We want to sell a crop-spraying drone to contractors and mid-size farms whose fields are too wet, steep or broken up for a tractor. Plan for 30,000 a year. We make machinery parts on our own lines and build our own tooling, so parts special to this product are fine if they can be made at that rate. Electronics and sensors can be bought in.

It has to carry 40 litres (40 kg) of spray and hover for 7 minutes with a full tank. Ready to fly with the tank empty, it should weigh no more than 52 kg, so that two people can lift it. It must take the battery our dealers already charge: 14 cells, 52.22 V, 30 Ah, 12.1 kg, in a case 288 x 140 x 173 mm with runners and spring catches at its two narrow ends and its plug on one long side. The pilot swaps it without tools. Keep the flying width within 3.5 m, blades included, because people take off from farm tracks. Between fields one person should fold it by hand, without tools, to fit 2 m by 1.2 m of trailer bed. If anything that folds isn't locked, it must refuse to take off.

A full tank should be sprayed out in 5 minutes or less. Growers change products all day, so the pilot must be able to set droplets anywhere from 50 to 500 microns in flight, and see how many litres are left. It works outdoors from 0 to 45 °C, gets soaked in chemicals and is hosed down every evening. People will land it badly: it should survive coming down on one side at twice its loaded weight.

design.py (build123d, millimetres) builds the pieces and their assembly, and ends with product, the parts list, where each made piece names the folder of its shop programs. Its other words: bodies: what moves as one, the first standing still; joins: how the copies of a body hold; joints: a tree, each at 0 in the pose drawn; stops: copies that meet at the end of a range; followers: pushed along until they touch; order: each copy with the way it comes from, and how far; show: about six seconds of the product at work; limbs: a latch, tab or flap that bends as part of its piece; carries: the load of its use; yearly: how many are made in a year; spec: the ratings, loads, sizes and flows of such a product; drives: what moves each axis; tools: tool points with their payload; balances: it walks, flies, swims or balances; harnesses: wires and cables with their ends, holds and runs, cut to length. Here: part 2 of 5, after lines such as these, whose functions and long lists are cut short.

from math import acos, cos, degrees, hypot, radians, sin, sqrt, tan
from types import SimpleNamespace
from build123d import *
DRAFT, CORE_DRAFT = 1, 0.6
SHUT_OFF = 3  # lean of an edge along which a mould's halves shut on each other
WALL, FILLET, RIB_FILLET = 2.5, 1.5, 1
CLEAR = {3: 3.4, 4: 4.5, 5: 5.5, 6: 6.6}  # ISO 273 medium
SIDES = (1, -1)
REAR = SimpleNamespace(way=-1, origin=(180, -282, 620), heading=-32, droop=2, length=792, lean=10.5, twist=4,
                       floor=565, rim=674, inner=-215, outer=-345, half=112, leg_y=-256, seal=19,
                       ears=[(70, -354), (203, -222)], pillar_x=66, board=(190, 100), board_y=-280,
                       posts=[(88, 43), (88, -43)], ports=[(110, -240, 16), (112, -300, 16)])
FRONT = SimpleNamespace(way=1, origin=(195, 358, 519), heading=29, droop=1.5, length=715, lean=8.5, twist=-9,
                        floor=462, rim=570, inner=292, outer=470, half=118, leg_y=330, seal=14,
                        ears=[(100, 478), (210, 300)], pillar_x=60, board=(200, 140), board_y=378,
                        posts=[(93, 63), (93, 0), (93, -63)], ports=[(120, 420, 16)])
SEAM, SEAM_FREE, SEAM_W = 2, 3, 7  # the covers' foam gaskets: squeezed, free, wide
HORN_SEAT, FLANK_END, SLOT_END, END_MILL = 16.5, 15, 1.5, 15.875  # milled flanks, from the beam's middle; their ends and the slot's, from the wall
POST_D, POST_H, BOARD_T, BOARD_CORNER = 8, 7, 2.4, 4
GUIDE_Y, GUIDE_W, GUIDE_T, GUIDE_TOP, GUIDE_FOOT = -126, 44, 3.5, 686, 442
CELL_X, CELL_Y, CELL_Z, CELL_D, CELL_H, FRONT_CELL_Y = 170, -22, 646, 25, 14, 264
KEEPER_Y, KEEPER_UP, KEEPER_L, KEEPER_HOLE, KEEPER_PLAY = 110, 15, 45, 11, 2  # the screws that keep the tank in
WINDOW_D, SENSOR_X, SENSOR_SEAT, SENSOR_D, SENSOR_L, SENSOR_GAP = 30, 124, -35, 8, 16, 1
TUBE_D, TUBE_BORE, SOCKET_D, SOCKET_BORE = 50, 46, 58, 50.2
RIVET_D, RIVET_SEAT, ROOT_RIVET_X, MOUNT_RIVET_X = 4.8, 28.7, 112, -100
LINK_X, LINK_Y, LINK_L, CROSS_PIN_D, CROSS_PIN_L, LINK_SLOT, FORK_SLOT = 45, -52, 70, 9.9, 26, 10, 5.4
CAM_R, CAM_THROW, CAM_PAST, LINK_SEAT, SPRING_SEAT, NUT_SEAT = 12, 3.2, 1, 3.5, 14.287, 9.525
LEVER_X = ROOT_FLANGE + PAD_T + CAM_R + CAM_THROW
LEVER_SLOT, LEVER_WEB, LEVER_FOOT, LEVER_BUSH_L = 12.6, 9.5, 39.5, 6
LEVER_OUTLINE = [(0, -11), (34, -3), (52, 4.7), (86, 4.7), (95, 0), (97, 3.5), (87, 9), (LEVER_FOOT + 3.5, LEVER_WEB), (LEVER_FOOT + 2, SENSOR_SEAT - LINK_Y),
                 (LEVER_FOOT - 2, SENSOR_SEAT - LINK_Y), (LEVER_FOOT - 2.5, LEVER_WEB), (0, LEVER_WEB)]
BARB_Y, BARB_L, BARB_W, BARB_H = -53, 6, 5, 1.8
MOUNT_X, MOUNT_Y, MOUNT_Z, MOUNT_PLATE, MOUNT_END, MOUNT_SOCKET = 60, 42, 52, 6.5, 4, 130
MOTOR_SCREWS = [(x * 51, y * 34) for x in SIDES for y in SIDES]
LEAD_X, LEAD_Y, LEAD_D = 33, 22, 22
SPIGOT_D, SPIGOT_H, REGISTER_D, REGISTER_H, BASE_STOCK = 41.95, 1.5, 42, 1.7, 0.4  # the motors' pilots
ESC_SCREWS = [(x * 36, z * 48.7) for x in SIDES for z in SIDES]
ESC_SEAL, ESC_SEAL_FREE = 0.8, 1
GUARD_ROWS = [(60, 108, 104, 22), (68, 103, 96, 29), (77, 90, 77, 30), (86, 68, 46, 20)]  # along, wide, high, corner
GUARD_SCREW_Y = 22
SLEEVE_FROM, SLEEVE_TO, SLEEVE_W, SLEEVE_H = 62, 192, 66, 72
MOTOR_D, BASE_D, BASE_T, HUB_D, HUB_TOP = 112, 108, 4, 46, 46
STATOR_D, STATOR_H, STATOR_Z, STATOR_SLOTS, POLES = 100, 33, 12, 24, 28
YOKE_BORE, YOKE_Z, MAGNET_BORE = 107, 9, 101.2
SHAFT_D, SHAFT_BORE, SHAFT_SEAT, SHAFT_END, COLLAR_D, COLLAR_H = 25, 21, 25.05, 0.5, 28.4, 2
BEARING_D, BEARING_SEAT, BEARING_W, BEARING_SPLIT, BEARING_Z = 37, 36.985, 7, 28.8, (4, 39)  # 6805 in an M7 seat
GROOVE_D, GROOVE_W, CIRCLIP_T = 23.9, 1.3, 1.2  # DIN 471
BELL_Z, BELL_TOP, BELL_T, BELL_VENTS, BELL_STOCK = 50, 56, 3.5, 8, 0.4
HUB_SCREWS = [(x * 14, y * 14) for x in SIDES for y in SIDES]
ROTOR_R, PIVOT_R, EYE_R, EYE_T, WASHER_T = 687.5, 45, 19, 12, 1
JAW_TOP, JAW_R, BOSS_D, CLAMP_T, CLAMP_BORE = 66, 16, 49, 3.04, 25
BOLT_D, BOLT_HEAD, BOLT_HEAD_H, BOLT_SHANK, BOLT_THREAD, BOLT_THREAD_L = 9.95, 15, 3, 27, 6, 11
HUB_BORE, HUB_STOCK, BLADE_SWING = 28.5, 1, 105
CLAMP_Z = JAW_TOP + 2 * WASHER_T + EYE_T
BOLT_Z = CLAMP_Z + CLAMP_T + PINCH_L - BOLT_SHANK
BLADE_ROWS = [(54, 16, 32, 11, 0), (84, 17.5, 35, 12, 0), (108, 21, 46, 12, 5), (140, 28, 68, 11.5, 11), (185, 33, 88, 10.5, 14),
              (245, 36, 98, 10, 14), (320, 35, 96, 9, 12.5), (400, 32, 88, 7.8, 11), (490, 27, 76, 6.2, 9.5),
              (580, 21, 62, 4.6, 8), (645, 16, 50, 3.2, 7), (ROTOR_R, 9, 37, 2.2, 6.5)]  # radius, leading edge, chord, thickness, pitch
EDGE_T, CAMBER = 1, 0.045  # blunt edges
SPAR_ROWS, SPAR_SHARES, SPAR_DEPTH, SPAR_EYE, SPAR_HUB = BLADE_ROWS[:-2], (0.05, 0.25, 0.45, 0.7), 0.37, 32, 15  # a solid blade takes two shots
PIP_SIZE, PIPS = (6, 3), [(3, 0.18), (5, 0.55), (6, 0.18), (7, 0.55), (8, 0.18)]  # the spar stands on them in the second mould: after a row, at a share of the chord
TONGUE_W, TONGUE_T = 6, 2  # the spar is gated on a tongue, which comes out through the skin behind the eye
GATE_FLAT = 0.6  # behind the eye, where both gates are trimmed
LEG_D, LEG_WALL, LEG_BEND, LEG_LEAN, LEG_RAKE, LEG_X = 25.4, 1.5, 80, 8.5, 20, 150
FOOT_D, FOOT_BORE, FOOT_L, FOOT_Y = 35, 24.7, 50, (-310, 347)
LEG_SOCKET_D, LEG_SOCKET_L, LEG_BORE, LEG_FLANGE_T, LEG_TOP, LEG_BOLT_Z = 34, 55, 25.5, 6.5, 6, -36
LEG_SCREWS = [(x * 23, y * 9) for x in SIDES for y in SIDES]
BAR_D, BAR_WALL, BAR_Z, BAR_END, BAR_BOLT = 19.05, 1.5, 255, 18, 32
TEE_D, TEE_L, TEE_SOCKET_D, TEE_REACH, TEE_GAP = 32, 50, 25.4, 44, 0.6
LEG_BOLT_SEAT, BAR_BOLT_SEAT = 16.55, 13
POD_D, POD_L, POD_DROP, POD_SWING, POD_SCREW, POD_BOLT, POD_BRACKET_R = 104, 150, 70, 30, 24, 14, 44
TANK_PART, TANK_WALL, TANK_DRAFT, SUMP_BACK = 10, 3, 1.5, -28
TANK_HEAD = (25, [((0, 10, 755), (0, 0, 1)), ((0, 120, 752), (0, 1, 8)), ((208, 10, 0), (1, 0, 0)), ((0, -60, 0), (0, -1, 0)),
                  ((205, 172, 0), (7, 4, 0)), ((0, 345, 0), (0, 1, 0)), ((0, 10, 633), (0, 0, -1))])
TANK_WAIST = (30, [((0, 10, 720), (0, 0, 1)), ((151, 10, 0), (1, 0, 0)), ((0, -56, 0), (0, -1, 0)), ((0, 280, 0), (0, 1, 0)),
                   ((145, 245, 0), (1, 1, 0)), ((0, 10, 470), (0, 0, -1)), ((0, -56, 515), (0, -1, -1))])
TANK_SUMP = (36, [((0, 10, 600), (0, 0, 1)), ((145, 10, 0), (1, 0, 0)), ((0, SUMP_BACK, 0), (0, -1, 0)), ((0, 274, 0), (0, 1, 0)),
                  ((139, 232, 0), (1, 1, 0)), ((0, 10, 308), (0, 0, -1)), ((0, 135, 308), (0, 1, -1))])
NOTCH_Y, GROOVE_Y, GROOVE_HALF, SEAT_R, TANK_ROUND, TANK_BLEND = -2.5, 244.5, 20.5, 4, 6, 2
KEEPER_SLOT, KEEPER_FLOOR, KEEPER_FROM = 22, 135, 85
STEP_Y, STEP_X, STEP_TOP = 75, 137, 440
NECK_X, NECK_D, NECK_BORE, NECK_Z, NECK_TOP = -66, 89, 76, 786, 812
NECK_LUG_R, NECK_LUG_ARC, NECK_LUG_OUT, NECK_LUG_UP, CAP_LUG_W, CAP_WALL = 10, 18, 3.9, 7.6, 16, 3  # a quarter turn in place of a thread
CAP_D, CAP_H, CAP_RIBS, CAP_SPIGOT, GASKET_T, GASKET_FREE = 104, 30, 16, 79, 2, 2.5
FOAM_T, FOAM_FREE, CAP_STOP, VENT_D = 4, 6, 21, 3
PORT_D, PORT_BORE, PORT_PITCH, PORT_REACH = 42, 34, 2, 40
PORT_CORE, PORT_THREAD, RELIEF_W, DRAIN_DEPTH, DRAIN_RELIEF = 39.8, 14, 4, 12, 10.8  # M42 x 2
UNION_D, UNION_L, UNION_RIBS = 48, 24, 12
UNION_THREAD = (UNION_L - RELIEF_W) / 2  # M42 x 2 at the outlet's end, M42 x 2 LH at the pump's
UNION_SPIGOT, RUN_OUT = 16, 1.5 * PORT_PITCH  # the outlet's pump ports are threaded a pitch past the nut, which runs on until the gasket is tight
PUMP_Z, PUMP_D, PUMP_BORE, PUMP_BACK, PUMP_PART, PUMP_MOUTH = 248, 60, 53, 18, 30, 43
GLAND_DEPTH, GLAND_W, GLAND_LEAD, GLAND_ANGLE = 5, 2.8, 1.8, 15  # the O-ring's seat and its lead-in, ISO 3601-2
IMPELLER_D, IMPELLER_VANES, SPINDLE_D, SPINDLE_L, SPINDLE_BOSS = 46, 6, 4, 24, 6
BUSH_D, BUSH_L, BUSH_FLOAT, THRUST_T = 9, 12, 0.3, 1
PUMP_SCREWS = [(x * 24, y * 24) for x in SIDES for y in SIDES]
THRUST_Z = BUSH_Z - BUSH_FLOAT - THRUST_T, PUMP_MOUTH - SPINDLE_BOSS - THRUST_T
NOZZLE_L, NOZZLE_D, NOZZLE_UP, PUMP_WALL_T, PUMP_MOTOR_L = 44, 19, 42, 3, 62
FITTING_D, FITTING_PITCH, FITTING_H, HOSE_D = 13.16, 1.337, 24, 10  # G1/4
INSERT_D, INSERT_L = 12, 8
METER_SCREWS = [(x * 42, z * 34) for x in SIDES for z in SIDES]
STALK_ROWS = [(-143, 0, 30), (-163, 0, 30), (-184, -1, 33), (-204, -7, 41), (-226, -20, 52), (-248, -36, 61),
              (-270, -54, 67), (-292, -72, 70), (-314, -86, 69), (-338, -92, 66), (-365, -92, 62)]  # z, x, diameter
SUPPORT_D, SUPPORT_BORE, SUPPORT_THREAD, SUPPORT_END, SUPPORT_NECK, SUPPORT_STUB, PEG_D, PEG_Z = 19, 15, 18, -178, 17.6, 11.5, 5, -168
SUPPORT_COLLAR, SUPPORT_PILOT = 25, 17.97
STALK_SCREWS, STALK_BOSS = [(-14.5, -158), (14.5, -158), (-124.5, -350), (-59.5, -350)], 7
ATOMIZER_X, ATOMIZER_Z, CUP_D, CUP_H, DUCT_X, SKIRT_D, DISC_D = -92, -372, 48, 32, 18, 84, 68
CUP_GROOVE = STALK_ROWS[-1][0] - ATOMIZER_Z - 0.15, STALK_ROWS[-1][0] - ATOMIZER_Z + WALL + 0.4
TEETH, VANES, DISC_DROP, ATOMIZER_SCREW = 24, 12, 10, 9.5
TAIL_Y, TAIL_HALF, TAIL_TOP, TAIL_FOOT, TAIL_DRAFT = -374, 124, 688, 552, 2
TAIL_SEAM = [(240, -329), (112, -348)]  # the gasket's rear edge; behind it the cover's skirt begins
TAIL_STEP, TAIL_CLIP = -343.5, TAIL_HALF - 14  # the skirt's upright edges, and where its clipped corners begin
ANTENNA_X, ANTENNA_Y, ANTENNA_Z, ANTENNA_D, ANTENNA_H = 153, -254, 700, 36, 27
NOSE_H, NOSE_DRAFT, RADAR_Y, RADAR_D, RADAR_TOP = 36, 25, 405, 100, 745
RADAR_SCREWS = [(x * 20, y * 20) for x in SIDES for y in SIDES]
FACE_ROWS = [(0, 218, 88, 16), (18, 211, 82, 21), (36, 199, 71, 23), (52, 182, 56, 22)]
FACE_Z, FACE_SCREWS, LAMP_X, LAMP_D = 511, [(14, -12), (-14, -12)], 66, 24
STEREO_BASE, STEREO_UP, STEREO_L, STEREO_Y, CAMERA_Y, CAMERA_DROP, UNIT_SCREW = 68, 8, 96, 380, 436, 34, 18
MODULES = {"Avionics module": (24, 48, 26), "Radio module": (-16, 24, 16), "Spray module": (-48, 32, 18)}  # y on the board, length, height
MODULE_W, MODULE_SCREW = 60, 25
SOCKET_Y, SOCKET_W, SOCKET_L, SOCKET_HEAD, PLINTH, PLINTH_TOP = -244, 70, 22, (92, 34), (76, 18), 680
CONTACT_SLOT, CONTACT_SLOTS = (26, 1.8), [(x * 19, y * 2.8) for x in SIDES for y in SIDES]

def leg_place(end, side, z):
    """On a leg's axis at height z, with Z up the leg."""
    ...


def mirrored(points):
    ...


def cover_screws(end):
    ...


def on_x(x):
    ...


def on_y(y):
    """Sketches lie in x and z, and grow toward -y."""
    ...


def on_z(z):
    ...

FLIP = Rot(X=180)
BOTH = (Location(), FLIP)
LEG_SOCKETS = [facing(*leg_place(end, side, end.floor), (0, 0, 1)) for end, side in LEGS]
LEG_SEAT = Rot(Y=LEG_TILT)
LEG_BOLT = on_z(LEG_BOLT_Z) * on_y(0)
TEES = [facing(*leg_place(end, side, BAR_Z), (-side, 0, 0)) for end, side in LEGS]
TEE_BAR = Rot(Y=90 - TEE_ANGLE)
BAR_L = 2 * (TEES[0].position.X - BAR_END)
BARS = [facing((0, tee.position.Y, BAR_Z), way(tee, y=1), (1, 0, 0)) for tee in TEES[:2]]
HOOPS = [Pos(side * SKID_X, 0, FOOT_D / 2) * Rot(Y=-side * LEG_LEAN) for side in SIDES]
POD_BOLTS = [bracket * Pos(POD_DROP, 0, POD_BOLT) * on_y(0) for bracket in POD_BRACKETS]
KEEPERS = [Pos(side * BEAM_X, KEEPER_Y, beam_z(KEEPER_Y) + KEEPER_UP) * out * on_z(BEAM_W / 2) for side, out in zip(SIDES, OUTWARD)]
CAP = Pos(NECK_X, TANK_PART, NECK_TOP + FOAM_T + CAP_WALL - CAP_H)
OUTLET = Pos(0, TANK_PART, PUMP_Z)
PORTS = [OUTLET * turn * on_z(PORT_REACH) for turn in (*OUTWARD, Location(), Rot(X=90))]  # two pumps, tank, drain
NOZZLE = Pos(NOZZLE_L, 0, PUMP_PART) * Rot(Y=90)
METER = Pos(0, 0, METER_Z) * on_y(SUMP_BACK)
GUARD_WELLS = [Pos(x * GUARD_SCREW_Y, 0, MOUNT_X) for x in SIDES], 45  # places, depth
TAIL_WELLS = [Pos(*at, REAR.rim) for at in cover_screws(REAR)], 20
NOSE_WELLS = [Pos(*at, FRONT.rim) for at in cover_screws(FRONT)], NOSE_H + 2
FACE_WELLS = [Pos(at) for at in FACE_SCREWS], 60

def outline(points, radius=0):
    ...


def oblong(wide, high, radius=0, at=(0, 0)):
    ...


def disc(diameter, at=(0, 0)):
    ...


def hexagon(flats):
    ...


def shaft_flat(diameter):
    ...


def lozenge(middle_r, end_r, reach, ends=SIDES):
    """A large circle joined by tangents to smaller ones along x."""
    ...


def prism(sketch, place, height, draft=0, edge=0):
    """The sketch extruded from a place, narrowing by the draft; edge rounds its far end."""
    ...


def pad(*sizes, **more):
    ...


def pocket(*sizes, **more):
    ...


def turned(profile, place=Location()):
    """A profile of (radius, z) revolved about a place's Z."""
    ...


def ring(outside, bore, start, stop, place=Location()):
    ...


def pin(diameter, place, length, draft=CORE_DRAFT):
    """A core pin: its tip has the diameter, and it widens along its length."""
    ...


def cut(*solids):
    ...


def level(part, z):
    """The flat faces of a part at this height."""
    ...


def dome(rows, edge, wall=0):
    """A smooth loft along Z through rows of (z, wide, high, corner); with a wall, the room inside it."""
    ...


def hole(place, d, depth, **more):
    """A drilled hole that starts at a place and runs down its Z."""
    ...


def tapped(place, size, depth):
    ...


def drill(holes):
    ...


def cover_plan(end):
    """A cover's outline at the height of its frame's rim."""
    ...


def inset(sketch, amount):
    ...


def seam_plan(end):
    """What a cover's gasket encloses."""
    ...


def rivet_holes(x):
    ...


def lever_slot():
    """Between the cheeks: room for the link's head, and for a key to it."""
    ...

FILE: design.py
def lever_casting():
    half, hook = CROSS_PIN_L / 2, BARB_Y - LINK_Y
    with BuildPart() as lever:
        for z in SIDES:
            pad(disc(2 * CAM_R + LEVER_SLOT * tan(radians(CORE_DRAFT)), (-CAM_THROW, -CAM_PAST)), on_z(0), z * half, CORE_DRAFT)
            pad(outline(LEVER_OUTLINE, 1), on_z(0), z * half, DRAFT)
        pad(outline([(hook, half), (hook + 0.05, half + BARB_H), (hook + 1.2, half + BARB_H), (hook + BARB_L, half)]), on_x(SENSOR_X - LEVER_X - BARB_W / 2), BARB_W)
        cut(lever_slot())
    return lever.part


def lever_holes():
    return [hole(on_z(CROSS_PIN_L / 2 + BARB_H), 11.7, CROSS_PIN_L + 7, ream=12)]


def make_latch_lever():
    """An eccentric that draws the root onto its stop, and comes to rest 17 degrees past dead centre, over the lock sensor."""
    with BuildPart() as lever:
        add(lever_casting())
        drill(lever_holes())
    return lever.part


def cross_pin_profile():
    r, z = CROSS_PIN_D / 2, CROSS_PIN_L / 2
    return [(0, -z), (r - 0.5, -z), (r, 0.5 - z), (r, z - 0.5), (r - 0.5, z), (0, z)]


def cross_pin_holes():
    return [tapped(on_x(LINK_SEAT), 5, CROSS_PIN_D + 1)]


def make_latch_pin():
    with BuildPart() as cross_pin:
        add(turned(cross_pin_profile()))
        pocket(oblong(CROSS_PIN_D, NUT_SEAT), on_x(LINK_SEAT), 2)  # seat of the jam nut
        drill(cross_pin_holes())
    return cross_pin.part


def lever_pin_holes():
    return [hole(on_x(LINK_SEAT), 5.3, CROSS_PIN_D + 2)]


def make_lever_pin():
    with BuildPart() as cross_pin:
        add(turned(cross_pin_profile()))
        pocket(oblong(CROSS_PIN_D, SPRING_SEAT), on_x(LINK_SEAT), 2)  # seat of the link's springs
        drill(lever_pin_holes())
    return cross_pin.part


# Rotor head

def mount_core():
    return pin(SOCKET_BORE - 2.2, on_x(-MOUNT_X), MOUNT_X - MOUNT_SOCKET)


def mount_casting():
    with BuildPart() as mount:
        for y in SIDES:
            pad(oblong(2 * MOUNT_X, 2 * MOUNT_Z + 1.6, 4), on_y(0), y * MOUNT_Y, CORE_DRAFT)
        pad(disc(2 * RIVET_SEAT), on_x(2 - MOUNT_X), MOUNT_X - MOUNT_SOCKET - 2)
        for y in SIDES:
            pocket(oblong(2 * (MOUNT_X - MOUNT_END) + 0.9, 2 * (MOUNT_Z - MOUNT_PLATE) + 0.9, 2), on_y(y * MOUNT_Y), y * MOUNT_Y, CORE_DRAFT)
        cut(mount_core())
    return mount.part


def mount_holes():
    holes = rivet_holes(MOUNT_RIVET_X) + [hole(on_x(-MOUNT_X) * FLIP, WINDOW_D, MOUNT_END + 1)]
    holes += [tapped(on_x(MOUNT_X) * Pos(y * GUARD_SCREW_Y, 0), 4, MOUNT_END + 2) for y in SIDES]
    for turn in BOTH:
        seat = turn * on_z(MOUNT_Z)
        holes += [tapped(seat * Pos(at), 5, MOUNT_PLATE + 2) for at in MOTOR_SCREWS]
        holes += [hole(seat * Pos(x * LEAD_X, y * LEAD_Y), LEAD_D, MOUNT_PLATE + 1) for x in SIDES for y in SIDES]
        holes += [tapped(turn * on_y(-MOUNT_Y) * Pos(at), 3, 7) for at in ESC_SCREWS]
    return holes


def make_motor_mount():
    with BuildPart() as mount:
        add(mount_casting())
        for z in SIDES:
            pocket(oblong(2 * MOUNT_X, 2 * MOUNT_Y), on_z(z * MOUNT_Z), 2 * z)  # motor seats
            pocket(disc(REGISTER_D), on_z(z * MOUNT_Z), -z * REGISTER_H)
        pocket(disc(SUPPORT_THREAD), on_z(-MOUNT_Z), 2 * MOUNT_PLATE)  # for a stalk's support; the upper seat stays shut
        pocket(disc(SOCKET_BORE), on_x(-MOUNT_SOCKET), MOUNT_SOCKET - MOUNT_X)
        drill(mount_holes())
    return mount.part


def make_controller_gasket():
    with BuildSketch() as blank:
        add(oblong(2 * MOUNT_X, 2 * MOUNT_Z, 4))
        add(oblong(2 * MOUNT_X - 7, 88, 3), mode=Mode.SUBTRACT)
        with Locations(*((x, z * 1.1) for x, z in ESC_SCREWS)):
            SlotCenterToCenter(0.2 * ESC_SCREWS[0][1], CLEAR[3], rotation=90, mode=Mode.SUBTRACT)
    with BuildPart() as gasket:
        pad(blank.sketch, on_z(0), ESC_SEAL_FREE)
    return gasket.part


def well_pins(places, depth):
    return [turned([(0, 0), (CLEAR[4] / 2 + 0.2, 0), (CLEAR[4] / 2 + 0.3, WALL), (4.5, WALL), (4.5 + depth * tan(radians(DRAFT)), depth), (0, depth)], place) for place in places]


def screw_wells(skin, places, depth):
    """Sinks a well from a cover's skin down to each place, with a floor for an M4 screw."""
    for place in places:
        add(pin(13, place, depth, DRAFT) & skin)
    cut(*well_pins(places, depth))


def make_head_guard():
    skin = dome(GUARD_ROWS, 8)
    with BuildPart() as guard:
        add(skin)
        cut(dome(GUARD_ROWS, 8, WALL))
        screw_wells(skin, *GUARD_WELLS)
        fillet(level(guard, GUARD_ROWS[-1][0] - WALL)[0].inner_wires().edges(), FILLET)
    return guard.part


def make_arm_sleeve():
    """A buffer behind the head of a rear arm."""
    with BuildPart() as sleeve:
        pad(oblong(SLEEVE_W, SLEEVE_H, 26), on_z(0), SLEEVE_TO - SLEEVE_FROM, CORE_DRAFT, edge=6)
        pocket(oblong(SLEEVE_W - 2 * WALL, SLEEVE_H - 2 * WALL, 26 - WALL), on_z(0), SLEEVE_TO - SLEEVE_FROM - 5, CORE_DRAFT, edge=3)
        pocket(disc(TUBE_D), on_z(0), SLEEVE_TO)
    return sleeve.part


# Motor and propeller

def base_casting(stock=BASE_STOCK):
    spigot = -SPIGOT_H - stock
    with BuildPart() as base:
        for plan in (disc(BASE_D), oblong(2 * MOUNT_X - 4, 2 * MOUNT_Y - 2, 7)):
            pad(plan, on_z(BASE_T), -BASE_T - stock, -3)
        add(turned([(0, 0), (HUB_D / 2 + 2, 0), (HUB_D / 2 + 1.6, STATOR_Z + 0.4), (HUB_D / 2 + 0.8, STATOR_Z + 0.4), (HUB_D / 2 + 0.3, HUB_TOP), (0, HUB_TOP)]))
        add(turned([(0, 0), (SPIGOT_D / 2 + 2 * stock, 0), (SPIGOT_D / 2 + stock, spigot), (0, spigot)]))
        cut(pin(BEARING_D - 3, on_z(spigot), HUB_TOP - spigot), pin(LEAD_D - 2, Pos(-LEAD_X, -LEAD_Y, -BASE_STOCK), BASE_T + BASE_STOCK, 3))
        cut(*(pin(CLEAR[5], Pos(*at, -BASE_STOCK), BASE_T + BASE_STOCK, 3) for at in MOTOR_SCREWS))
    return base.part


def make_motor_base():
    with BuildPart() as base:
        add(base_casting(0))
        cut(ring(HUB_D + 6, HUB_D, STATOR_Z, HUB_TOP))
        cut(turned([(HUB_D / 2 - 0.5, HUB_TOP), (HUB_D / 2, HUB_TOP - 0.5), (HUB_D / 2, HUB_TOP)]))
        cut(turned([(SPIGOT_D / 2 - 0.3, -SPIGOT_H), (SPIGOT_D / 2, 0.3 - SPIGOT_H), (SPIGOT_D / 2, -SPIGOT_H)]))
        for mouth, floor, lead in ((-SPIGOT_H, BEARING_Z[0] + BEARING_W, 0.5), (HUB_TOP, BEARING_Z[1], -0.5)):
            cut(turned([(0, mouth), (BEARING_SEAT / 2 + 0.5, mouth), (BEARING_SEAT / 2, mouth + lead), (BEARING_SEAT / 2, floor), (0, floor)]))
    return base.part


def bell_room():
    return ring(YOKE_BORE - 4, 30, HUB_TOP, BELL_TOP - BELL_T)


def bell_casting(stock=BELL_STOCK):
    top, under, spigot = BELL_TOP, BELL_TOP - BELL_T, YOKE_BORE / 2 + stock
    with BuildPart() as bell:
        add(turned([(11.6, HUB_TOP), (14.1, HUB_TOP), (14.4, BELL_Z - 1), (24, BELL_Z - 1), (25, under), (49.5, under), (50.5, BELL_Z - 3), (spigot - stock / 3, BELL_Z - 3),
                    (spigot, BELL_Z - stock), (MOTOR_D / 2, BELL_Z - stock), (MOTOR_D / 2 - 0.2, under + 1), (MOTOR_D / 2 - 3, top), (12, top)]))
        for k in range(BELL_VENTS):
            pocket(outline([(30, -6), (47, -12), (47, 12), (30, 6)], 3), Rot(Z=(k + 0.5) * 360 / BELL_VENTS) * on_z(BELL_TOP + 1), -BELL_T - 1, 4)
    return bell.part


def bell_holes():
    return [tapped(Pos(x, y, BELL_TOP), 4, 9) for x, y in HUB_SCREWS]


def make_motor_bell():
    with BuildPart() as bell:
        add(bell_casting(0))
        pocket(disc(SHAFT_D), on_z(HUB_TOP), BELL_TOP - HUB_TOP)
        cut(turned([(0, BELL_TOP), (SHAFT_D / 2 + 0.5, BELL_TOP), (SHAFT_D / 2, BELL_TOP - 0.5), (0, BELL_TOP - 0.5)]))
        drill(bell_holes())
    return bell.part


def make_motor_shaft():
    """Hollow, so that a stalk's support can pass the lower rotor."""
    r, bore, top = SHAFT_D / 2, SHAFT_BORE / 2, BELL_TOP + COLLAR_H
    with BuildPart() as shaft:
        add(turned([(bore, SHAFT_END), (r - 0.5, SHAFT_END), (r, SHAFT_END + 0.5), (r, HUB_TOP), (SHAFT_SEAT / 2, HUB_TOP + 0.5), (SHAFT_SEAT / 2, BELL_TOP),
                    (COLLAR_D / 2, BELL_TOP), (COLLAR_D / 2, top), (bore, top)]))
        cut(ring(SHAFT_D, GROOVE_D, BEARING_Z[0] - GROOVE_W, BEARING_Z[0]))
    return shaft.part


def hub_forging(stock=HUB_STOCK):
    with BuildPart() as hub:
        pad(lozenge(BOSS_D / 2 + 3, JAW_R, PIVOT_R), on_z(BELL_TOP - stock), JAW_TOP - BELL_TOP + 2 * stock, 4)
        pad(disc(BOSS_D + 4), on_z(JAW_TOP), CLAMP_Z - JAW_TOP + stock, 4)
    return hub.part


def hub_holes():
    holes = [hole(Pos(x, y, CLAMP_Z), CLEAR[4], CLAMP_Z - BELL_TOP + 3) for x, y in HUB_SCREWS]
    return holes + [hole(Pos(x * PIVOT_R, 0, JAW_TOP), 9.8, JAW_TOP - BELL_TOP + 2, ream=10) for x in SIDES]


def make_propeller_hub():
    with BuildPart() as hub:
        add(hub_forging())
        add(turned([(HUB_BORE / 2, BELL_TOP), (70, BELL_TOP), (70, JAW_TOP), (BOSS_D / 2, JAW_TOP), (BOSS_D / 2, CLAMP_Z), (HUB_BORE / 2, CLAMP_Z)]), mode=Mode.INTERSECT)
        for x in SIDES:
            pocket(disc(END_MILL, (x * PIVOT_R, 0)), on_z(BELL_TOP), BOLT_Z - BELL_TOP)  # seats of the bolts' heads
        drill(hub_holes())
    return hub.part


CLAMP_OUTLINE = [(0, 31, 45), (-60, 13, 12), (-60, -13, 12), (0, -31, 45), (60, -13, 12), (60, 13, 12)]  # x, y, corner
CLAMP_HOLES = [(0, 0, CLAMP_BORE), (PIVOT_R, 0, 10.1), (-PIVOT_R, 0, 10.1), *((x, y, CLEAR[4]) for x, y in HUB_SCREWS)]


def make_blade_clamp():
    with BuildPart() as clamp:
        with BuildSketch() as blank:
            Polygon(*(corner[:2] for corner in CLAMP_OUTLINE), align=None)
            for x, y, radius in CLAMP_OUTLINE:
                fillet(blank.vertices().sort_by_distance((x, y, 0))[0], radius)
            for x, y, d in CLAMP_HOLES:
                add(disc(d, (x, y)), mode=Mode.SUBTRACT)
        extrude(amount=CLAMP_T)
    return clamp.part


def bolt_profile():
    r, head, stud, tip = BOLT_D / 2, BOLT_HEAD / 2, BOLT_THREAD / 2, -BOLT_SHANK - BOLT_THREAD_L
    return [(0, tip), (stud - 0.6, tip), (stud, tip + 0.6), (stud, -BOLT_SHANK), (r - 0.3, -BOLT_SHANK), (r, 0.3 - BOLT_SHANK),
            (r, 0), (head, 0), (head, BOLT_HEAD_H - 1), (head - 1, BOLT_HEAD_H), (0, BOLT_HEAD_H)]


def make_blade_bolt():
    """Its shank fits hub and clamp, in double shear. The nut goes tight on its shoulder, which sets the springs."""
    with BuildPart() as bolt:
        add(turned(bolt_profile()))
        pocket(hexagon(5), on_z(BOLT_HEAD_H), -3.5)
    return bolt.part


def make_hub_cap():
    r = CLAMP_BORE / 2
    with BuildPart() as cap:
        add(turned([(0, CLAMP_T + 2), (r, CLAMP_T + 2), (r + 2, CLAMP_T + 1), (r + 2, CLAMP_T), (r, CLAMP_T), (r, 0), (r + 1.2, 0), (r - 0.5, -2), (r - 2.5, -2), (r - 2.5, CLAMP_T), (0, CLAMP_T)]))
    return cap.part


def blade_point(row, hand, share, face=0):
    """On a section, a share of the chord behind the leading edge: on its back (1), its camber line (0) or its face (-1)."""
    radius, lead, chord, thick, pitch = row
    y = lead - share * chord
    fullness = 3.08 * sqrt(share) * (1 - share) ** 1.5  # thickest at a quarter of the chord, so that the mass lies near the lift
    middle = y * tan(radians(pitch)) + 4 * CAMBER * chord * share * (1 - share) * min(pitch / 6, 1)
    return radius - PIVOT_R, hand * y, middle + face * (EDGE_T + (thick - EDGE_T) * fullness) / 2


def blade_form(hand):
    """A solid aerofoil, stiff enough in torsion to stay clear of flutter."""
    sections = []
    for row in BLADE_ROWS:
        back, face = ([blade_point(row, hand, share, side) for share in (0, 0.04, 0.12, 0.25, 0.45, 0.7, 1)] for side in SIDES)
        with BuildLine() as section:
            Spline(*back)
            Line(back[-1], face[-1])
            Spline(*face[::-1])
            Line(face[0], back[0])
        sections.append(Face(section.wire()))
    with BuildPart() as form:
        loft(sections)
        for z in SIDES:
            pad(disc(2 * EYE_R), Rot(Z=90), z * EYE_T / 2, DRAFT)
        for z in SIDES:
            split(bisect_by=Plane(Pos(GATE_FLAT - EYE_R, 0) * Rot(Y=90 + z * CORE_DRAFT)))
        cut(*(pin(BOLT_D + 0.25, on_z(0), z * EYE_T / 2) for z in SIDES))
    return form.part


def spar_form(hand):
    """The middle third of the blade's thickness, with the pivot's hub, the gate's tongue and the pips."""
    sections = []
    for row in SPAR_ROWS:
        back, face = ([blade_point(row, hand, share, side * SPAR_DEPTH) for share in SPAR_SHARES] for side in SIDES)
        sections.append(Face(Wire.make_polygon(back + face[::-1])))
    with BuildPart() as spar:
        loft(sections, ruled=True)
        for z in SIDES:
            pad(disc(SPAR_EYE), Rot(Z=90), z * SPAR_DEPTH * EYE_T / 2, DRAFT)
            pad(disc(SPAR_HUB), on_z(0), z * EYE_T, DRAFT)
        pad(oblong(10, TONGUE_W, 0, (-EYE_R, 0)), on_z(0), -TONGUE_T, 3)
        for row, share in PIPS:
            between = [(a + b) / 2 for a, b in zip(*BLADE_ROWS[row:row + 2])]
            pad(oblong(*PIP_SIZE), Pos(blade_point(between, hand, share)), -EYE_T, 3)  # retracting pins hold it down on them
    return spar.part


def blade_spar(hand):
    with BuildPart() as spar:
        add(spar_form(hand))
        add(blade_form(hand), mode=Mode.INTERSECT)
    return spar.part


def blade(hand):
    """Moulded round its spar, in the same nylon."""
    with BuildPart() as skin:
        add(blade_form(hand))
        cut(spar_form(hand))
    return skin.part


def make_spar_ccw():
    return blade_spar(1)


def make_spar_cw():
    return blade_spar(-1)


def make_blade_ccw():
    return blade(1)


def make_blade_cw():
    return blade(-1)


# Landing gear

def hoop_corners():
    """The hoop's centre line in its own plane, from the rear leg's top to the front leg's."""
    heights = ((REAR, REAR.floor), (REAR, FOOT_D / 2), (FRONT, FOOT_D / 2), (FRONT, FRONT.floor))
    points = [leg_place(end, 1, z) for end, z in heights]
    return [(HOOPS[0].inverse() * Pos(at - up * LEG_TOP * (k in (0, 3)))).position for k, (at, up) in enumerate(points)]


def hoop_holes(number):
    legs = slice(2 * number, 2 * number + 2)
    places = [socket * LEG_BOLT for socket in LEG_SOCKETS[legs]] + [tee * on_y(0) for tee in TEES[legs]]
    return [hole(HOOPS[number].inverse() * place * on_z(LEG_D / 2), 5.3, LEG_D + 3) for place in places]


def landing_hoop(number):
    corners = hoop_corners()
    with BuildPart() as hoop:
        with BuildLine() as path:
            FilletPolyline(*corners, radius=LEG_BEND)
        with BuildSketch(Plane(corners[0], z_dir=corners[1] - corners[0])):
            Circle(LEG_D / 2)
            Circle(LEG_D / 2 - LEG_WALL, mode=Mode.SUBTRACT)
        sweep(path=path.line)
        drill(hoop_holes(number))
    return hoop.part


def make_right_landing_hoop():
    return landing_hoop(0)


def make_left_landing_hoop():
    return landing_hoop(1)


def leg_socket_casting():
    with BuildPart() as socket:
        pad(oblong(56, 38, 11), on_z(15), -35, 1.5)
        split(bisect_by=Plane(LEG_SEAT * on_z(-LEG_FLANGE_T)), keep=Keep.TOP)
        pad(disc(LEG_SOCKET_D), on_z(10), -LEG_SOCKET_L - 10, CORE_DRAFT)
        split(bisect_by=Plane(LEG_SEAT), keep=Keep.BOTTOM)
        pocket(disc(LEG_BORE - 0.6), on_z(-LEG_SOCKET_L), LEG_SOCKET_L + 10, CORE_DRAFT)
    return socket.part


def leg_socket_holes():
    holes = [hole(on_z(-LEG_SOCKET_L) * FLIP, LEG_BORE, LEG_SOCKET_L - LEG_TOP)]
    holes += [hole(LEG_BOLT * on_z(LEG_BOLT_SEAT), 5.3, 2 * LEG_BOLT_SEAT + 3)]
    return holes + [tapped(LEG_SEAT * Pos(at), 4, LEG_FLANGE_T + 1.5) for at in LEG_SCREWS]


def make_leg_socket():
    with BuildPart() as socket:
        add(leg_socket_casting())
        drill(leg_socket_holes())
    return socket.part


def tee_half():
    """Half of a clamp round leg and crossbar; its bolts draw it onto both tubes."""
    bolts = (on_y(0), TEE_D / 2 + 0.5, 5), (TEE_BAR * on_z(BAR_BOLT) * on_y(0), BAR_BOLT_SEAT, 4)
    with BuildPart() as tee:
        Cylinder(TEE_D / 2, TEE_L + 2)
        pad(disc(TEE_SOCKET_D), TEE_BAR, TEE_REACH + 1)
        for mouth in (on_z(TEE_L / 2), Rot(Y=180) * on_z(TEE_L / 2), TEE_BAR * on_z(TEE_REACH)):
            split(bisect_by=Plane(mouth * Rot(X=-DRAFT)), keep=Keep.BOTTOM)
        for place, seat, size in bolts:
            pad(disc(2 * size + 3), place, -seat, 2)
            cut(pin(CLEAR[size], place, -seat))
        pocket(disc(LEG_D), on_z(-TEE_L), 2 * TEE_L)
        pocket(disc(BAR_D), TEE_BAR, TEE_L)
        split(bisect_by=Plane(on_y(TEE_GAP / 2)), keep=Keep.BOTTOM)
    return tee.part


def make_tee_shell():
    return tee_half()


def make_tee_cap():
    with BuildPart() as cap:
        add(tee_half())
        mirror(about=Plane.XZ, mode=Mode.REPLACE)
    return cap.part


def crossbar_holes():
    places = [Pos(x * (BAR_L / 2 + BAR_END - BAR_BOLT), 0) for x in SIDES] + [BARS[0].inverse() * bolt for bolt in POD_BOLTS]
    return [hole(place * on_z(BAR_D / 2), CLEAR[4], BAR_D + 3) for place in places]


def make_crossbar():
    with BuildPart() as bar:
        add(ring(BAR_D, BAR_D - 2 * BAR_WALL, -BAR_L / 2, BAR_L / 2, on_x(0)))
        drill(crossbar_holes())
    return bar.part


def make_foot():
    with BuildPart() as foot:
        add(ring(FOOT_D - 4, FOOT_BORE, -FOOT_L / 2, FOOT_L / 2))
        for z in (-18, -6, 6, 18):
            add(turned([(FOOT_D / 2 - 2, z - 4), (FOOT_D / 2, z - 3), (FOOT_D / 2, z + 3), (FOOT_D / 2 - 2, z + 4)]))
    return foot.part


def radar_bracket_holes():
    return [hole(Pos(POD_DROP, 0, POD_BOLT) * on_y(-BAR_BOLT_SEAT - 1), CLEAR[4], 2 * BAR_BOLT_SEAT + 4)]


def radar_bracket_moulding():
    with BuildPart() as bracket:
        pad(lozenge(POD_BRACKET_R, 16, POD_DROP, (1,)), on_z(0), 8, 2)
        pocket(lozenge(POD_BRACKET_R - 3, 13, POD_DROP, (1,)), on_z(8), GUIDE_T - 8, 2)
        pad(disc(2 * BAR_BOLT_SEAT + 0.2, (POD_DROP, 0)), on_z(0), POD_BOLT + 8, CORE_DRAFT)
        cut(pin(BAR_D + 0.1, Pos(POD_DROP, 0), POD_BOLT + 8), pin(16, on_z(0), GUIDE_T, 3))
        cut(*(pin(CLEAR[4], Pos(0, y * POD_SCREW), GUIDE_T) for y in SIDES))
    return bracket.part


def make_radar_bracket():
    with BuildPart() as bracket:
        add(radar_bracket_moulding())
        drill(radar_bracket_holes())
    return bracket.part


# Tank and pumps

def rounded_body(radius, facets, wall):
    """A block trimmed by facets, with all edges round; facets along the mould's pull lean away from its parting."""
    lean = tan(radians(TANK_DRAFT))
    with BuildPart() as body:
        with Locations((0, 100, 500)):
            Box(700, 700, 700)
        for (x, y, z), (i, j, k) in facets:
            for side in SIDES if i else (1,):
                for along in (j,) if j else (lean, -lean):
                    split(bisect_by=Plane((side * x, y, z), z_dir=(side * i, along, k)).offset(-radius), keep=Keep.BOTTOM)
        offset(amount=radius - wall, kind=Kind.ARC)
    return body.part


def sharp_edges(part):
    faces = {}
    for face in part.faces():
        for edge in face.edges():
            faces.setdefault(edge, []).append(face.normal_at(edge @ 0.5))
    return ShapeList(edge for edge, normals in faces.items() if normals[0].get_angle(normals[-1]) > 3).sort_by(SortBy.LENGTH, reverse=True)


def neck_lug(wall):
    """A short, round bead that the cap's lug turns under."""
    middle = CAP * Pos(0, 0, CAP_WALL + NECK_LUG_UP)
    ends = [middle * Rot(Z=90 + side * NECK_LUG_ARC / 2) * Pos(NECK_D / 2 + NECK_LUG_OUT - NECK_LUG_R, 0) for side in SIDES]
    with BuildPart() as lug:
        pad(disc(2 * (NECK_LUG_R - wall)), Pos(ends[0].position) * on_x(0), (ends[1].position - ends[0].position).length)
        with Locations(*(Pos(end.position) * on_x(0) for end in ends)):
            Sphere(NECK_LUG_R - wall)
    return lug.part

def tank_form(wall=0):
    """The tank's outside; with a wall, the room inside it."""
    neck, port, filler = NECK_D / 2 - wall, PORT_D / 2 - wall, Pos(NECK_X, TANK_PART)
    lug = neck_lug(wall)
    with BuildPart() as form:
        add(rounded_body(*TANK_HEAD, wall))
        roof = CELL_Z + CELL_H + wall + (CELL_Y + 80) * tan(radians(DRAFT))
        pocket(oblong(500, 80, 0, (0, roof - 40)), on_y(-80), -80 - NOTCH_Y - wall, DRAFT, edge=SEAT_R + wall)  # seat of the two rear load cells
        fillet(sharp_edges(form.part), TANK_ROUND - wall)
        for body in (TANK_WAIST, TANK_SUMP):
            add(rounded_body(*body, wall))
            fillet(sharp_edges(form.part), TANK_BLEND + wall)
        roof = FRONT.rim + CELL_H + wall + (300 - FRONT_CELL_Y) * tan(radians(DRAFT))
        pocket(oblong(2 * (GROOVE_HALF + wall), 240, SEAT_R + 1.5 + wall, (0, roof - 120)), on_y(300), 300 - GROOVE_Y + wall, DRAFT, edge=SEAT_R + wall)  # seat of the front one
        sill = KEEPERS[0].position.Z - 4 - KEEPER_PLAY - (300 - KEEPER_Y) * tan(radians(DRAFT))
        for side in SIDES:
            for floor, low, high, start in ((KEEPER_FLOOR, sill, sill + KEEPER_SLOT + 7, KEEPER_FROM), (STEP_X, 280, STEP_TOP, STEP_Y)):  # the keeper screw's slot, and the step in the sump's flank
                floor -= (300 - start) * tan(radians(DRAFT))
                pocket(oblong(60 + 2 * wall, high - low + 2 * wall, 8 + wall, (side * (floor + 30), (low + high) / 2)), on_y(300), 300 - start + wall, DRAFT, edge=3 + wall)
        fillet(sharp_edges(form.part), TANK_ROUND - wall)
        add(turned([(0, 715), (neck + 21, 715), (neck + 18, 760 - 0.4 * wall), (neck + 3, NECK_Z - 10 - 0.4 * wall), (neck, NECK_Z), (0, NECK_Z)], filler))
        pad(disc(2 * neck), filler * on_z(NECK_Z), NECK_TOP - wall - NECK_Z, edge=wall / 2)
        pad(disc(2 * port), PORTS[2] * on_z(wall + 40) * FLIP, 40, edge=wall / 2)
        fillet([edge for edge in sharp_edges(form.part) if PUMP_Z + PORT_REACH + 5 < edge.center().Z < 757], TANK_BLEND + wall)
        fillet(form.edges().filter_by_position(Axis.Z, NECK_Z - 1, NECK_Z + 1), 5 + wall)
        add([lug, lug.rotate(Axis(filler), 180)])
        for at in METER_SCREWS:
            pocket(disc(INSERT_D + 2 * wall, at), METER, -INSERT_L - wall, edge=2.5 + wall)  # moulded-in inserts
            if wall:
                pocket(disc(INSERT_D + 5 * wall, at), METER, -2 * wall, 45)  # the melt gathers round them
    return form.part


def tank_holes():
    return [hole(PORTS[2] * FLIP, PORT_BORE, TANK_WALL + 2), hole(Pos(NECK_X, TANK_PART, NECK_TOP), NECK_BORE, TANK_WALL + 2)]


def make_tank():
    with BuildPart() as tank:
        add(tank_form())
        cut(tank_form(TANK_WALL))
        drill(tank_holes())
    return tank.part


def grip_ribs(diameter, count, height):
    for k in range(count):
        pad(disc(4, (diameter / 2 - 0.5, 0)), Rot(Z=k * 360 / count), height, 1.5)


def cap_windows():
    """Over each lug, outside the gasket's seat: the mould's steel passes here."""
    drop, inner, outer = CAP_H - CAP_WALL, NECK_D / 2 + 0.3, CAP_D / 2 - CAP_WALL + 0.3
    lean, draft = (drop * tan(radians(angle)) for angle in (SHUT_OFF, CORE_DRAFT))
    with BuildPart() as windows:
        add(turned([(inner, CAP_WALL), (outer - draft, CAP_WALL), (outer, CAP_H), (inner - lean, CAP_H)]))
        add(prism(oblong(CAP_LUG_W + 0.4 + 2 * lean, CAP_D), on_z(CAP_H), -drop, SHUT_OFF), mode=Mode.INTERSECT)
    return list(windows.solids())


def make_tank_cap():
    with BuildPart() as cap:
        pad(disc(CAP_D), on_z(0), CAP_H, CORE_DRAFT, edge=2)
        grip_ribs(CAP_D, CAP_RIBS, CAP_H - 5)
        pocket(disc(CAP_D - 2 * CAP_WALL), on_z(0), CAP_H - CAP_WALL, CORE_DRAFT)
        add(ring(CAP_D - 2, NECK_D + 0.8, 0, CAP_WALL) & prism(oblong(CAP_LUG_W, CAP_D), on_z(0), CAP_WALL))
        roof = CAP_H - CAP_WALL
        add(turned([(NECK_D / 2 + 0.2, roof), (NECK_D / 2 + 0.35, roof - 8), (NECK_D / 2 + 2, roof - 8), (NECK_D / 2 + 2.2, roof)]))  # centres it on the neck
        add(turned([(CAP_SPIGOT / 2, roof), (CAP_SPIGOT / 2, roof - 3), (CAP_SPIGOT / 2 - 1.8, roof - 3), (CAP_SPIGOT / 2 - 2, roof)]))  # carries the gasket
        for angle in (90, 270):
            pad(oblong(5.4, 2.8), Rot(Z=angle + CAP_STOP) * Pos(NECK_D / 2 + 3.1, 0, roof), -roof, CORE_DRAFT)  # stops against the neck's beads
        vents = [Location(), *(Rot(Z=angle) * Pos(6, 0) for angle in range(45, 360, 90))]  # the valve's stem, and four air holes under its rim
        cut(*cap_windows(), *(pin(VENT_D, vent * on_z(roof), CAP_WALL) for vent in vents))
    return cap.part


def union_moulding():
    with BuildPart() as nut:
        pad(disc(UNION_D), on_z(0), UNION_L, CORE_DRAFT)
        grip_ribs(UNION_D, UNION_RIBS, UNION_L)
        pocket(disc(PORT_CORE), on_z(0), UNION_L, CORE_DRAFT)
    return nut.part


def make_union_nut():
    """Right-hand on the outlet and left-hand on the pump: it draws the pump onto the gasket without turning it. The strainer's rim lies in the groove between the threads."""
    with BuildPart() as nut:
        add(union_moulding())
        pocket(disc(PORT_D), on_z(0), UNION_L)
        pocket(disc(PORT_D + 0.4), on_z(UNION_THREAD), RELIEF_W)
    return nut.part


def drain_cap_moulding():
    with BuildPart() as cap:
        pad(disc(UNION_D), on_z(0), DRAIN_DEPTH + CAP_WALL, CORE_DRAFT, edge=2)
        grip_ribs(UNION_D, UNION_RIBS, DRAIN_DEPTH - 1)
        pocket(disc(PORT_CORE), on_z(0), DRAIN_DEPTH, CORE_DRAFT, edge=RIB_FILLET)
    return cap.part


def make_drain_cap():
    with BuildPart() as cap:
        add(drain_cap_moulding())
        pocket(disc(PORT_D), on_z(0), DRAIN_RELIEF)
        pocket(disc(PORT_D + 0.4), on_z(DRAIN_RELIEF), -RELIEF_W)
    return cap.part


def outlet_cores():
    return [prism(disc(bore), OUTLET.inverse() * port, -PORT_REACH, CORE_DRAFT) for port, bore in zip(PORTS, (37, 37, 35, 34))]


def outlet_moulding():
    body = PORT_REACH - UNION_SPIGOT
    with BuildPart() as outlet:
        pad(disc(PORT_D), on_x(-PORT_REACH), 2 * PORT_REACH)
        add(turned([(0, -body), (PORT_D / 2, -body), (PORT_D / 2 + 1.5, 2 - body), (PORT_D / 2 + 1.5, body - 2), (PORT_D / 2, body), (0, body)], on_x(0)))
        pad(disc(PORT_D), OUTLET.inverse() * PORTS[2] * Rot(Z=45), 4 - PORT_REACH)
        add(pin(PORT_D + 0.4, OUTLET.inverse() * PORTS[3] * Rot(Z=45), 4 - PORT_REACH, DRAFT))
        cut(*outlet_cores())
    return outlet.part


def make_tank_outlet():
    with BuildPart() as outlet:
        add(outlet_moulding())
        cut(ring(PORT_D + 4, PORT_D, 0, -PORT_THREAD, OUTLET.inverse() * PORTS[3]))
    return outlet.part


def pump_core():
    return prism(disc(11.4), NOZZLE, PUMP_BORE / 2 - 3 - NOZZLE_L, CORE_DRAFT)


def pump_gland():
    """The O-ring's seat: a cone with round edges closes the ring before it enters the bore."""
    bore, floor, throat = PUMP_BORE / 2, PUMP_MOUTH - GLAND_DEPTH, PUMP_MOUTH - GLAND_LEAD
    mouth = bore + GLAND_LEAD * tan(radians(GLAND_ANGLE))
    with BuildPart() as gland:
        with BuildSketch(Plane.XZ) as section:
            Polygon((0, floor), (bore, floor), (bore, throat), (mouth, PUMP_MOUTH), (mouth + 1, PUMP_MOUTH), (mouth + 1, PUMP_MOUTH + 1), (0, PUMP_MOUTH + 1), align=None)
            for corner, radius in (((bore, throat), 1), ((mouth, PUMP_MOUTH), 0.2)):
                fillet(section.vertices().sort_by_distance(corner)[0], radius)
        revolve(axis=Axis.Z)
    return gland.part


def pump_room():
    """Inlet, eye, chamber, and the O-ring's seat."""
    return [prism(disc(PORT_BORE + 1), on_z(0), PUMP_BACK, DRAFT), pin(18, on_z(PUMP_BACK), 3, 3), pin(PUMP_BORE - 3, on_z(PUMP_BACK + 3), PUMP_MOUTH - PUMP_BACK - 3), pump_gland()]


def pump_moulding():
    with BuildPart() as housing:
        add(pin(PORT_D + 0.1, on_z(0), PUMP_BACK))
        for reach in (PUMP_BACK, PUMP_MOUTH):
            pad(disc(PUMP_BORE + 4), on_z(PUMP_PART), reach - PUMP_PART, DRAFT)
        for at in PUMP_SCREWS:
            pad(disc(12, at), on_z(PUMP_PART), PUMP_MOUTH - PUMP_PART, DRAFT)
            cut(pin(CLEAR[4], Pos(*at, PUMP_PART), PUMP_MOUTH - PUMP_PART))
        pad(disc(NOZZLE_D), NOZZLE, -20)
        cut(*pump_room(), pump_core())
        pad(oblong(22, 3), on_z(PUMP_BACK), 3, 3)  # a bridge over the eye carries the spindle's other end
        pad(disc(8), on_z(PUMP_BACK), THRUST_Z[0] - PUMP_BACK, 3)
        cut(pin(SPINDLE_D + 0.1, on_z(PUMP_BACK + 0.8), 5))
    return housing.part


def pump_holes():
    return [hole(NOZZLE, 11.8, 16, tap=FITTING_D, pitch=FITTING_PITCH, tap_depth=9.5)]


def make_pump_housing():
    """Its inlet has a left-hand thread, M42 x 2 LH, for the union nut."""
    with BuildPart() as housing:
        add(pump_moulding())
        cut(ring(PORT_D + 4, PORT_D, 0, PORT_THREAD), ring(PORT_D + 4, PORT_CORE - 0.6, PORT_THREAD - RELIEF_W / 2, PORT_THREAD + RELIEF_W / 2))
        drill(pump_holes())
    return housing.part


def make_pump_wall():
    """Shuts the wet side off from the motor, and is moulded round the impeller's spindle. A shoulder on its spigot pushes the O-ring past the housing's lead-in."""
    pilot, shoulder = PUMP_BORE / 2 - 0.1, GLAND_W - GLAND_DEPTH
    with BuildPart() as wall:
        pad(oblong(PUMP_D, PUMP_D, 7), on_z(PUMP_WALL_T), -PUMP_WALL_T, 2)
        add(turned([(22.8, 0), (pilot, 0), (pilot - 0.05, shoulder), (24.9, shoulder), (24.85, -GLAND_DEPTH - 0.5), (24.5, -GLAND_DEPTH - 1.5), (23, -GLAND_DEPTH - 1.5)]))
        pad(disc(BUSH_D + 0.4), on_z(0), -SPINDLE_BOSS, DRAFT)
        pocket(disc(SPINDLE_D), on_z(0), -SPINDLE_BOSS)
        cut(*(pin(CLEAR[4], Pos(*at, PUMP_WALL_T), -PUMP_WALL_T) for at in PUMP_SCREWS))
    return wall.part


def impeller_moulding():
    with BuildPart() as impeller:
        pad(disc(IMPELLER_D), on_z(0), -WALL, 2)
        pad(disc(BUSH_D + 4.4), on_z(0), -9.6, DRAFT)
        for k in range(IMPELLER_VANES):
            pad(oblong(13, 2.2, 1, (15.3, 0)), Rot(Z=k * 360 / IMPELLER_VANES), -12.5, CORE_DRAFT)
        fillet(level(impeller, -WALL)[0].inner_wires().edges(), RIB_FILLET)
        add(turned([(8, 0), (20.9, 0), (20.7, 7), (17.6, 7), (17.4, 3), (8.2, 3)]))  # a lip over the magnet's rim
        cut(make_impeller_magnet(), pin(BUSH_D - 0.6, on_z(-BUSH_L), BUSH_L))
    return impeller.part


def impeller_holes():
    return [hole(on_z(0), BUSH_D - 0.3, BUSH_L, ream=BUSH_D - 0.08)]


def make_impeller():
    with BuildPart() as impeller:
        add(impeller_moulding())
        drill(impeller_holes())
    return impeller.part


# Spray stalk and atomizer

def support_holes():
    return [hole(on_z(PEG_Z + MOUNT_Z) * on_y(-SUPPORT_D / 2), PEG_D + 0.3, SUPPORT_D + 2)]


def make_stalk_support():
    """Stands still inside the lower motor's shaft, on a pilot that is bored with the motor's; the hose and the leads run through it."""
    r, thread, bore, length = SUPPORT_D / 2, SUPPORT_THREAD / 2, SUPPORT_BORE / 2, -SUPPORT_END - MOUNT_Z
    neck = STALK_ROWS[0][0] + MOUNT_Z
    with BuildPart() as support:
        add(turned([(bore, SUPPORT_STUB), (thread - 0.6, SUPPORT_STUB), (thread, SUPPORT_STUB - 0.6), (thread, MOUNT_PLATE), (thread - 0.65, MOUNT_PLATE), (thread - 0.65, MOUNT_PLATE - 2),
                    (SUPPORT_PILOT / 2, MOUNT_PLATE - 2), (SUPPORT_PILOT / 2, REGISTER_H), (SUPPORT_COLLAR / 2, REGISTER_H), (SUPPORT_COLLAR / 2, 0.2), (r, 0.2), (r, -length), (bore, -length)]))
        cut(ring(SUPPORT_D, SUPPORT_NECK, neck - WALL - 0.25, neck + 0.25))
        drill(support_holes())
    return support.part


def stalk_form(wall=0):
    with BuildPart() as form:
        loft([Pos(x, 0, z) * Rot(Z=-90) * disc(diameter - 2.2 * wall) for z, x, diameter in STALK_ROWS])
        split(bisect_by=Plane(on_z(STALK_ROWS[0][0] - wall - 0.01) * Rot(X=-CORE_DRAFT)), keep=Keep.BOTTOM)
        split(bisect_by=Plane(on_z(STALK_ROWS[-1][0] + wall + 0.01) * Rot(X=CORE_DRAFT)), keep=Keep.TOP)
    return form.part


def stalk_mouths(beyond=0):
    length = WALL + 1 + beyond
    return prism(disc(SUPPORT_NECK), on_z(STALK_ROWS[0][0] + beyond), -length), prism(disc(CUP_D - 2.4, (ATOMIZER_X, 0)), on_z(STALK_ROWS[-1][0] - beyond), length)


def stalk_shell(pilot):
    with BuildPart() as shell:
        add(stalk_form())
        cut(stalk_form(WALL))
        add(ring(28, SUPPORT_D, SUPPORT_END + 2, SUPPORT_END + 2 + WALL))
        split(bisect_by=Plane.XZ, keep=Keep.BOTTOM)
        cut(*stalk_mouths())
        pad(disc(PEG_D, (0, PEG_Z)), on_y(13.4), 5.6, DRAFT)  # keys the stalk to its support
        add(prism(oblong(3.6, 10.8, 1.5, (ATOMIZER_X + 5.4, ATOMIZER_Z + CUP_H + 43.1)), on_y(40), 36.5, CORE_DRAFT) & stalk_form(WALL / 2))  # keeps the valve in its duct
        for at in STALK_SCREWS:
            pad(disc(8, at), on_y(0), -STALK_BOSS, DRAFT)
            cut(pin(pilot, on_y(0) * Pos(at), -STALK_BOSS), pin(6, on_y(STALK_BOSS) * Pos(at), -20, DRAFT))
    return shell.part


def make_stalk_shell():
    return stalk_shell(2.2)


def make_stalk_cover():
    with BuildPart() as cover:
        add(stalk_shell(CLEAR[3]))
        mirror(about=Plane.XZ, mode=Mode.REPLACE)
    return cover.part


def make_atomizer_body():
    """The motor's cup, the feed duct and the fixed, toothed outer disc."""
    with BuildPart() as body:
        add(turned([(0, 0), (SKIRT_D / 2, 0), (SKIRT_D / 2 - 0.5, WALL), (CUP_D / 2 + 0.4, WALL + 0.5), (CUP_D / 2, CUP_H), (CUP_D / 2 - 3, CUP_H), (CUP_D / 2 - 3.4, WALL), (0, WALL)]))
        fillet(body.edges().filter_by(GeomType.CIRCLE).filter_by_position(Axis.Z, 1, WALL + 1).sort_by(SortBy.RADIUS)[:2], FILLET)
        pad(disc(9.6, (DUCT_X, 0)), on_z(WALL), CUP_H - WALL, CORE_DRAFT)
        for k in range(TEETH):
            pad(oblong(3, 2.5, 0, (SKIRT_D / 2 - 3, 0)), Rot(Z=k * 360 / TEETH), -8, 2)
        cut(pin(5.4, Pos(DUCT_X, 0), CUP_H), pin(7, on_z(0), WALL, 3), *(pin(CLEAR[3], Pos(0, y * ATOMIZER_SCREW), WALL) for y in SIDES))
        cut(*(pin(3, Pos(0, y * DUCT_X), WALL + FILLET) for y in SIDES))  # drains
        cut(ring(CUP_D + 4, CUP_D - 2.4, *CUP_GROOVE))
    return body.part


def make_atomizer_disc():
    with BuildPart() as spinner:
        pad(disc(DISC_D), on_z(0), 2, 3)
        pad(disc(9), on_z(0), 8, DRAFT)
        for k in range(VANES):
            pad(oblong(19, 1.4, 0, (DISC_D / 2 - 10.5, 0)), Rot(Z=k * 360 / VANES), 6, DRAFT)
        pocket(shaft_flat(3.96), on_z(0), 8)
    return spinner.part


# Covers

def tail_form(wall=0):
    lean = (REAR.rim - TAIL_FOOT) * tan(radians(TAIL_DRAFT))
    with BuildPart() as form:
        pad(inset(cover_plan(REAR), wall - lean), on_z(TAIL_FOOT), TAIL_TOP - TAIL_FOOT - wall, TAIL_DRAFT, edge=10 - wall)
        for side in SIDES:
            add(turned([(0, TAIL_TOP - 8), (35 - 1.3 * wall, TAIL_TOP - 8), (ANTENNA_D / 2 + 2 - 0.5 * wall, ANTENNA_Z - wall), (0, ANTENNA_Z - wall)], Pos(side * ANTENNA_X, ANTENNA_Y)))
        if wall:
            fillet(level(form, ANTENNA_Z - wall).edges(), FILLET)
        fillet(level(form, TAIL_TOP - wall)[0].inner_wires().edges(), FILLET + wall)
    return form.part


def socket_tray(wall=0):
    """The battery's plug lies in it; it is open to the front, and drains there."""
    wide, long = SOCKET_HEAD
    with BuildPart() as tray:
        pad(oblong(wide + 2 + 2 * wall, 100 + 2 * wall, 5 + wall, (0, SOCKET_Y - long / 2 + 46)), on_z(REAR.rim + SEAM + WALL - wall), 20, -TAIL_DRAFT)
        if not wall:
            fillet(tray.edges().group_by(Axis.Z)[0], FILLET)
    return tray.part


def socket_window():
    return prism(inset(oblong(*PLINTH, 3, (0, SOCKET_Y)), -0.7), on_z(REAR.rim + SEAM), WALL, -TAIL_DRAFT)


def tail_reliefs():
    """What is taken off the skirt: room for the arms, and its two lower corners."""
    edge, reach = REAR.rim + SEAM, 300
    drop = edge - TAIL_FOOT
    arms = outline([(0, edge), (TAIL_STEP, edge), (TAIL_STEP - drop * tan(radians(SHUT_OFF)), TAIL_FOOT), (0, TAIL_FOOT)])
    corners = [outline([(side * TAIL_CLIP, TAIL_FOOT), (side * (TAIL_CLIP + drop), edge), (side * reach, edge), (side * reach, TAIL_FOOT)]) for side in SIDES]
    return [prism(arms, on_x(-reach), 2 * reach), *(prism(corner, on_y(TAIL_STEP + 10), reach) for corner in corners)]


def make_tail_cover():
    skin, edge, seam = tail_form(), REAR.rim + SEAM, mirrored(TAIL_SEAM)
    with BuildPart() as cover:
        add(skin)
        cut(tail_form(WALL))
        cut(*tail_reliefs())
        rib = outline([(x, y + 3) for x, y in seam] + [(x, y + 5) for x, y in seam[::-1]])
        add(prism(rib, on_z(TAIL_TOP - 1), edge + 1 - TAIL_TOP, CORE_DRAFT) & tail_form(WALL / 2))  # bears on the gasket behind the bay
        add(socket_tray(WALL) & skin)
        cut(socket_tray(), socket_window())  # the battery's socket comes through here
        screw_wells(skin, *TAIL_WELLS)
        roof = level(cover, TAIL_TOP - WALL).edges()
        fillet([root for root in sharp_edges(cover.part) if root in roof], RIB_FILLET)
        cut(*(pin(12.4, Pos(side * ANTENNA_X, ANTENNA_Y, ANTENNA_Z), -WALL, 0) for side in SIDES))
    return cover.part


def cover_gasket(end):
    """Closed-cell foam; the cover's screw wells come down on the frame beside it, and set its squeeze."""
    with BuildSketch() as blank:
        add(seam_plan(end))
        add(inset(seam_plan(end), SEAM_W), mode=Mode.SUBTRACT)
        add([disc(13.6, at) for at in cover_screws(end)], mode=Mode.SUBTRACT)
        if end is REAR:
            wide, long = SOCKET_HEAD
            add(outline(mirrored([(wide / 2, REAR.inner + 4), (wide / 2, SOCKET_Y - long / 2)]), 4))
            add(oblong(*PLINTH, 3, (0, SOCKET_Y)), mode=Mode.SUBTRACT)
    with BuildPart() as gasket:
        pad(blank.sketch, on_z(0), SEAM_FREE)
    return gasket.part


def make_tail_gasket():
    return cover_gasket(REAR)


def make_nose_gasket():
    return cover_gasket(FRONT)


def nose_form(wall=0):
    """Low facets that lean in to the radar's deck."""
    return prism(inset(cover_plan(FRONT), wall / cos(radians(NOSE_DRAFT))), on_z(FRONT.rim), NOSE_H - wall, NOSE_DRAFT, edge=6 - wall)


def make_nose_cover():
    skin, deck = nose_form(), Pos(0, RADAR_Y, FRONT.rim + NOSE_H - WALL)
    with BuildPart() as cover:
        add(skin)
        cut(nose_form(WALL))
        split(bisect_by=Plane.XY.offset(FRONT.rim + SEAM))
        screw_wells(skin, *NOSE_WELLS)
        cut(pin(24, deck, WALL, 3), *(pin(CLEAR[4], deck * Pos(at), WALL) for at in RADAR_SCREWS))
    return cover.part


def make_front_cover():
    skin = dome(FACE_ROWS, 8)
    with BuildPart() as cover:
        add(skin)
        cut(dome(FACE_ROWS, 8, WALL))
        screw_wells(skin, *FACE_WELLS)
        fillet(level(cover, FACE_ROWS[-1][0] - WALL)[0].inner_wires().edges(), FILLET)
        for x in SIDES:
            cut(pin(17, Pos(x * STEREO_BASE / 2, STEREO_UP, FACE_ROWS[-1][0]), -WALL, 0), pin(LAMP_D, Pos(x * LAMP_X, 0, FACE_ROWS[-1][0]), -WALL, 0))
    return cover.part


def module_screws():
    return [(x * MODULE_SCREW, y) for y, _, _ in MODULES.values() for x in SIDES]


def board(end):
    with BuildPart() as laminate:
        pad(oblong(*end.board, BOARD_CORNER), on_z(0), BOARD_T)
        for at in mirrored(end.posts) + (module_screws() if end is FRONT else []):
            pocket(disc(3.2, at), on_z(0), BOARD_T)
        for x, y in CONTACT_SLOTS * (end is REAR):
            with BuildSketch(), Locations((x, y + SOCKET_Y - end.board_y)):
                SlotOverall(*CONTACT_SLOT)
            extrude(amount=BOARD_T, mode=Mode.SUBTRACT)
    return laminate.part


def make_power_board():
    return board(REAR)


def make_distribution_board():
    return board(FRONT)


# Bought parts

def cap_screw(size, length):
    head, key = {3: (5.5, 2.5), 4: (7, 3), 5: (8.5, 4), 6: (10, 5)}[size]
    with BuildPart() as screw:
        add(turned([(0, -length), (size * 0.38, -length), (size / 2, size * 0.12 - length), (size / 2, 0), (head / 2, 0), (head / 2, 0.9 * size), (0.45 * head, size), (0, size)]))
        pocket(hexagon(key), on_z(size), -0.55 * size)
    return screw.part
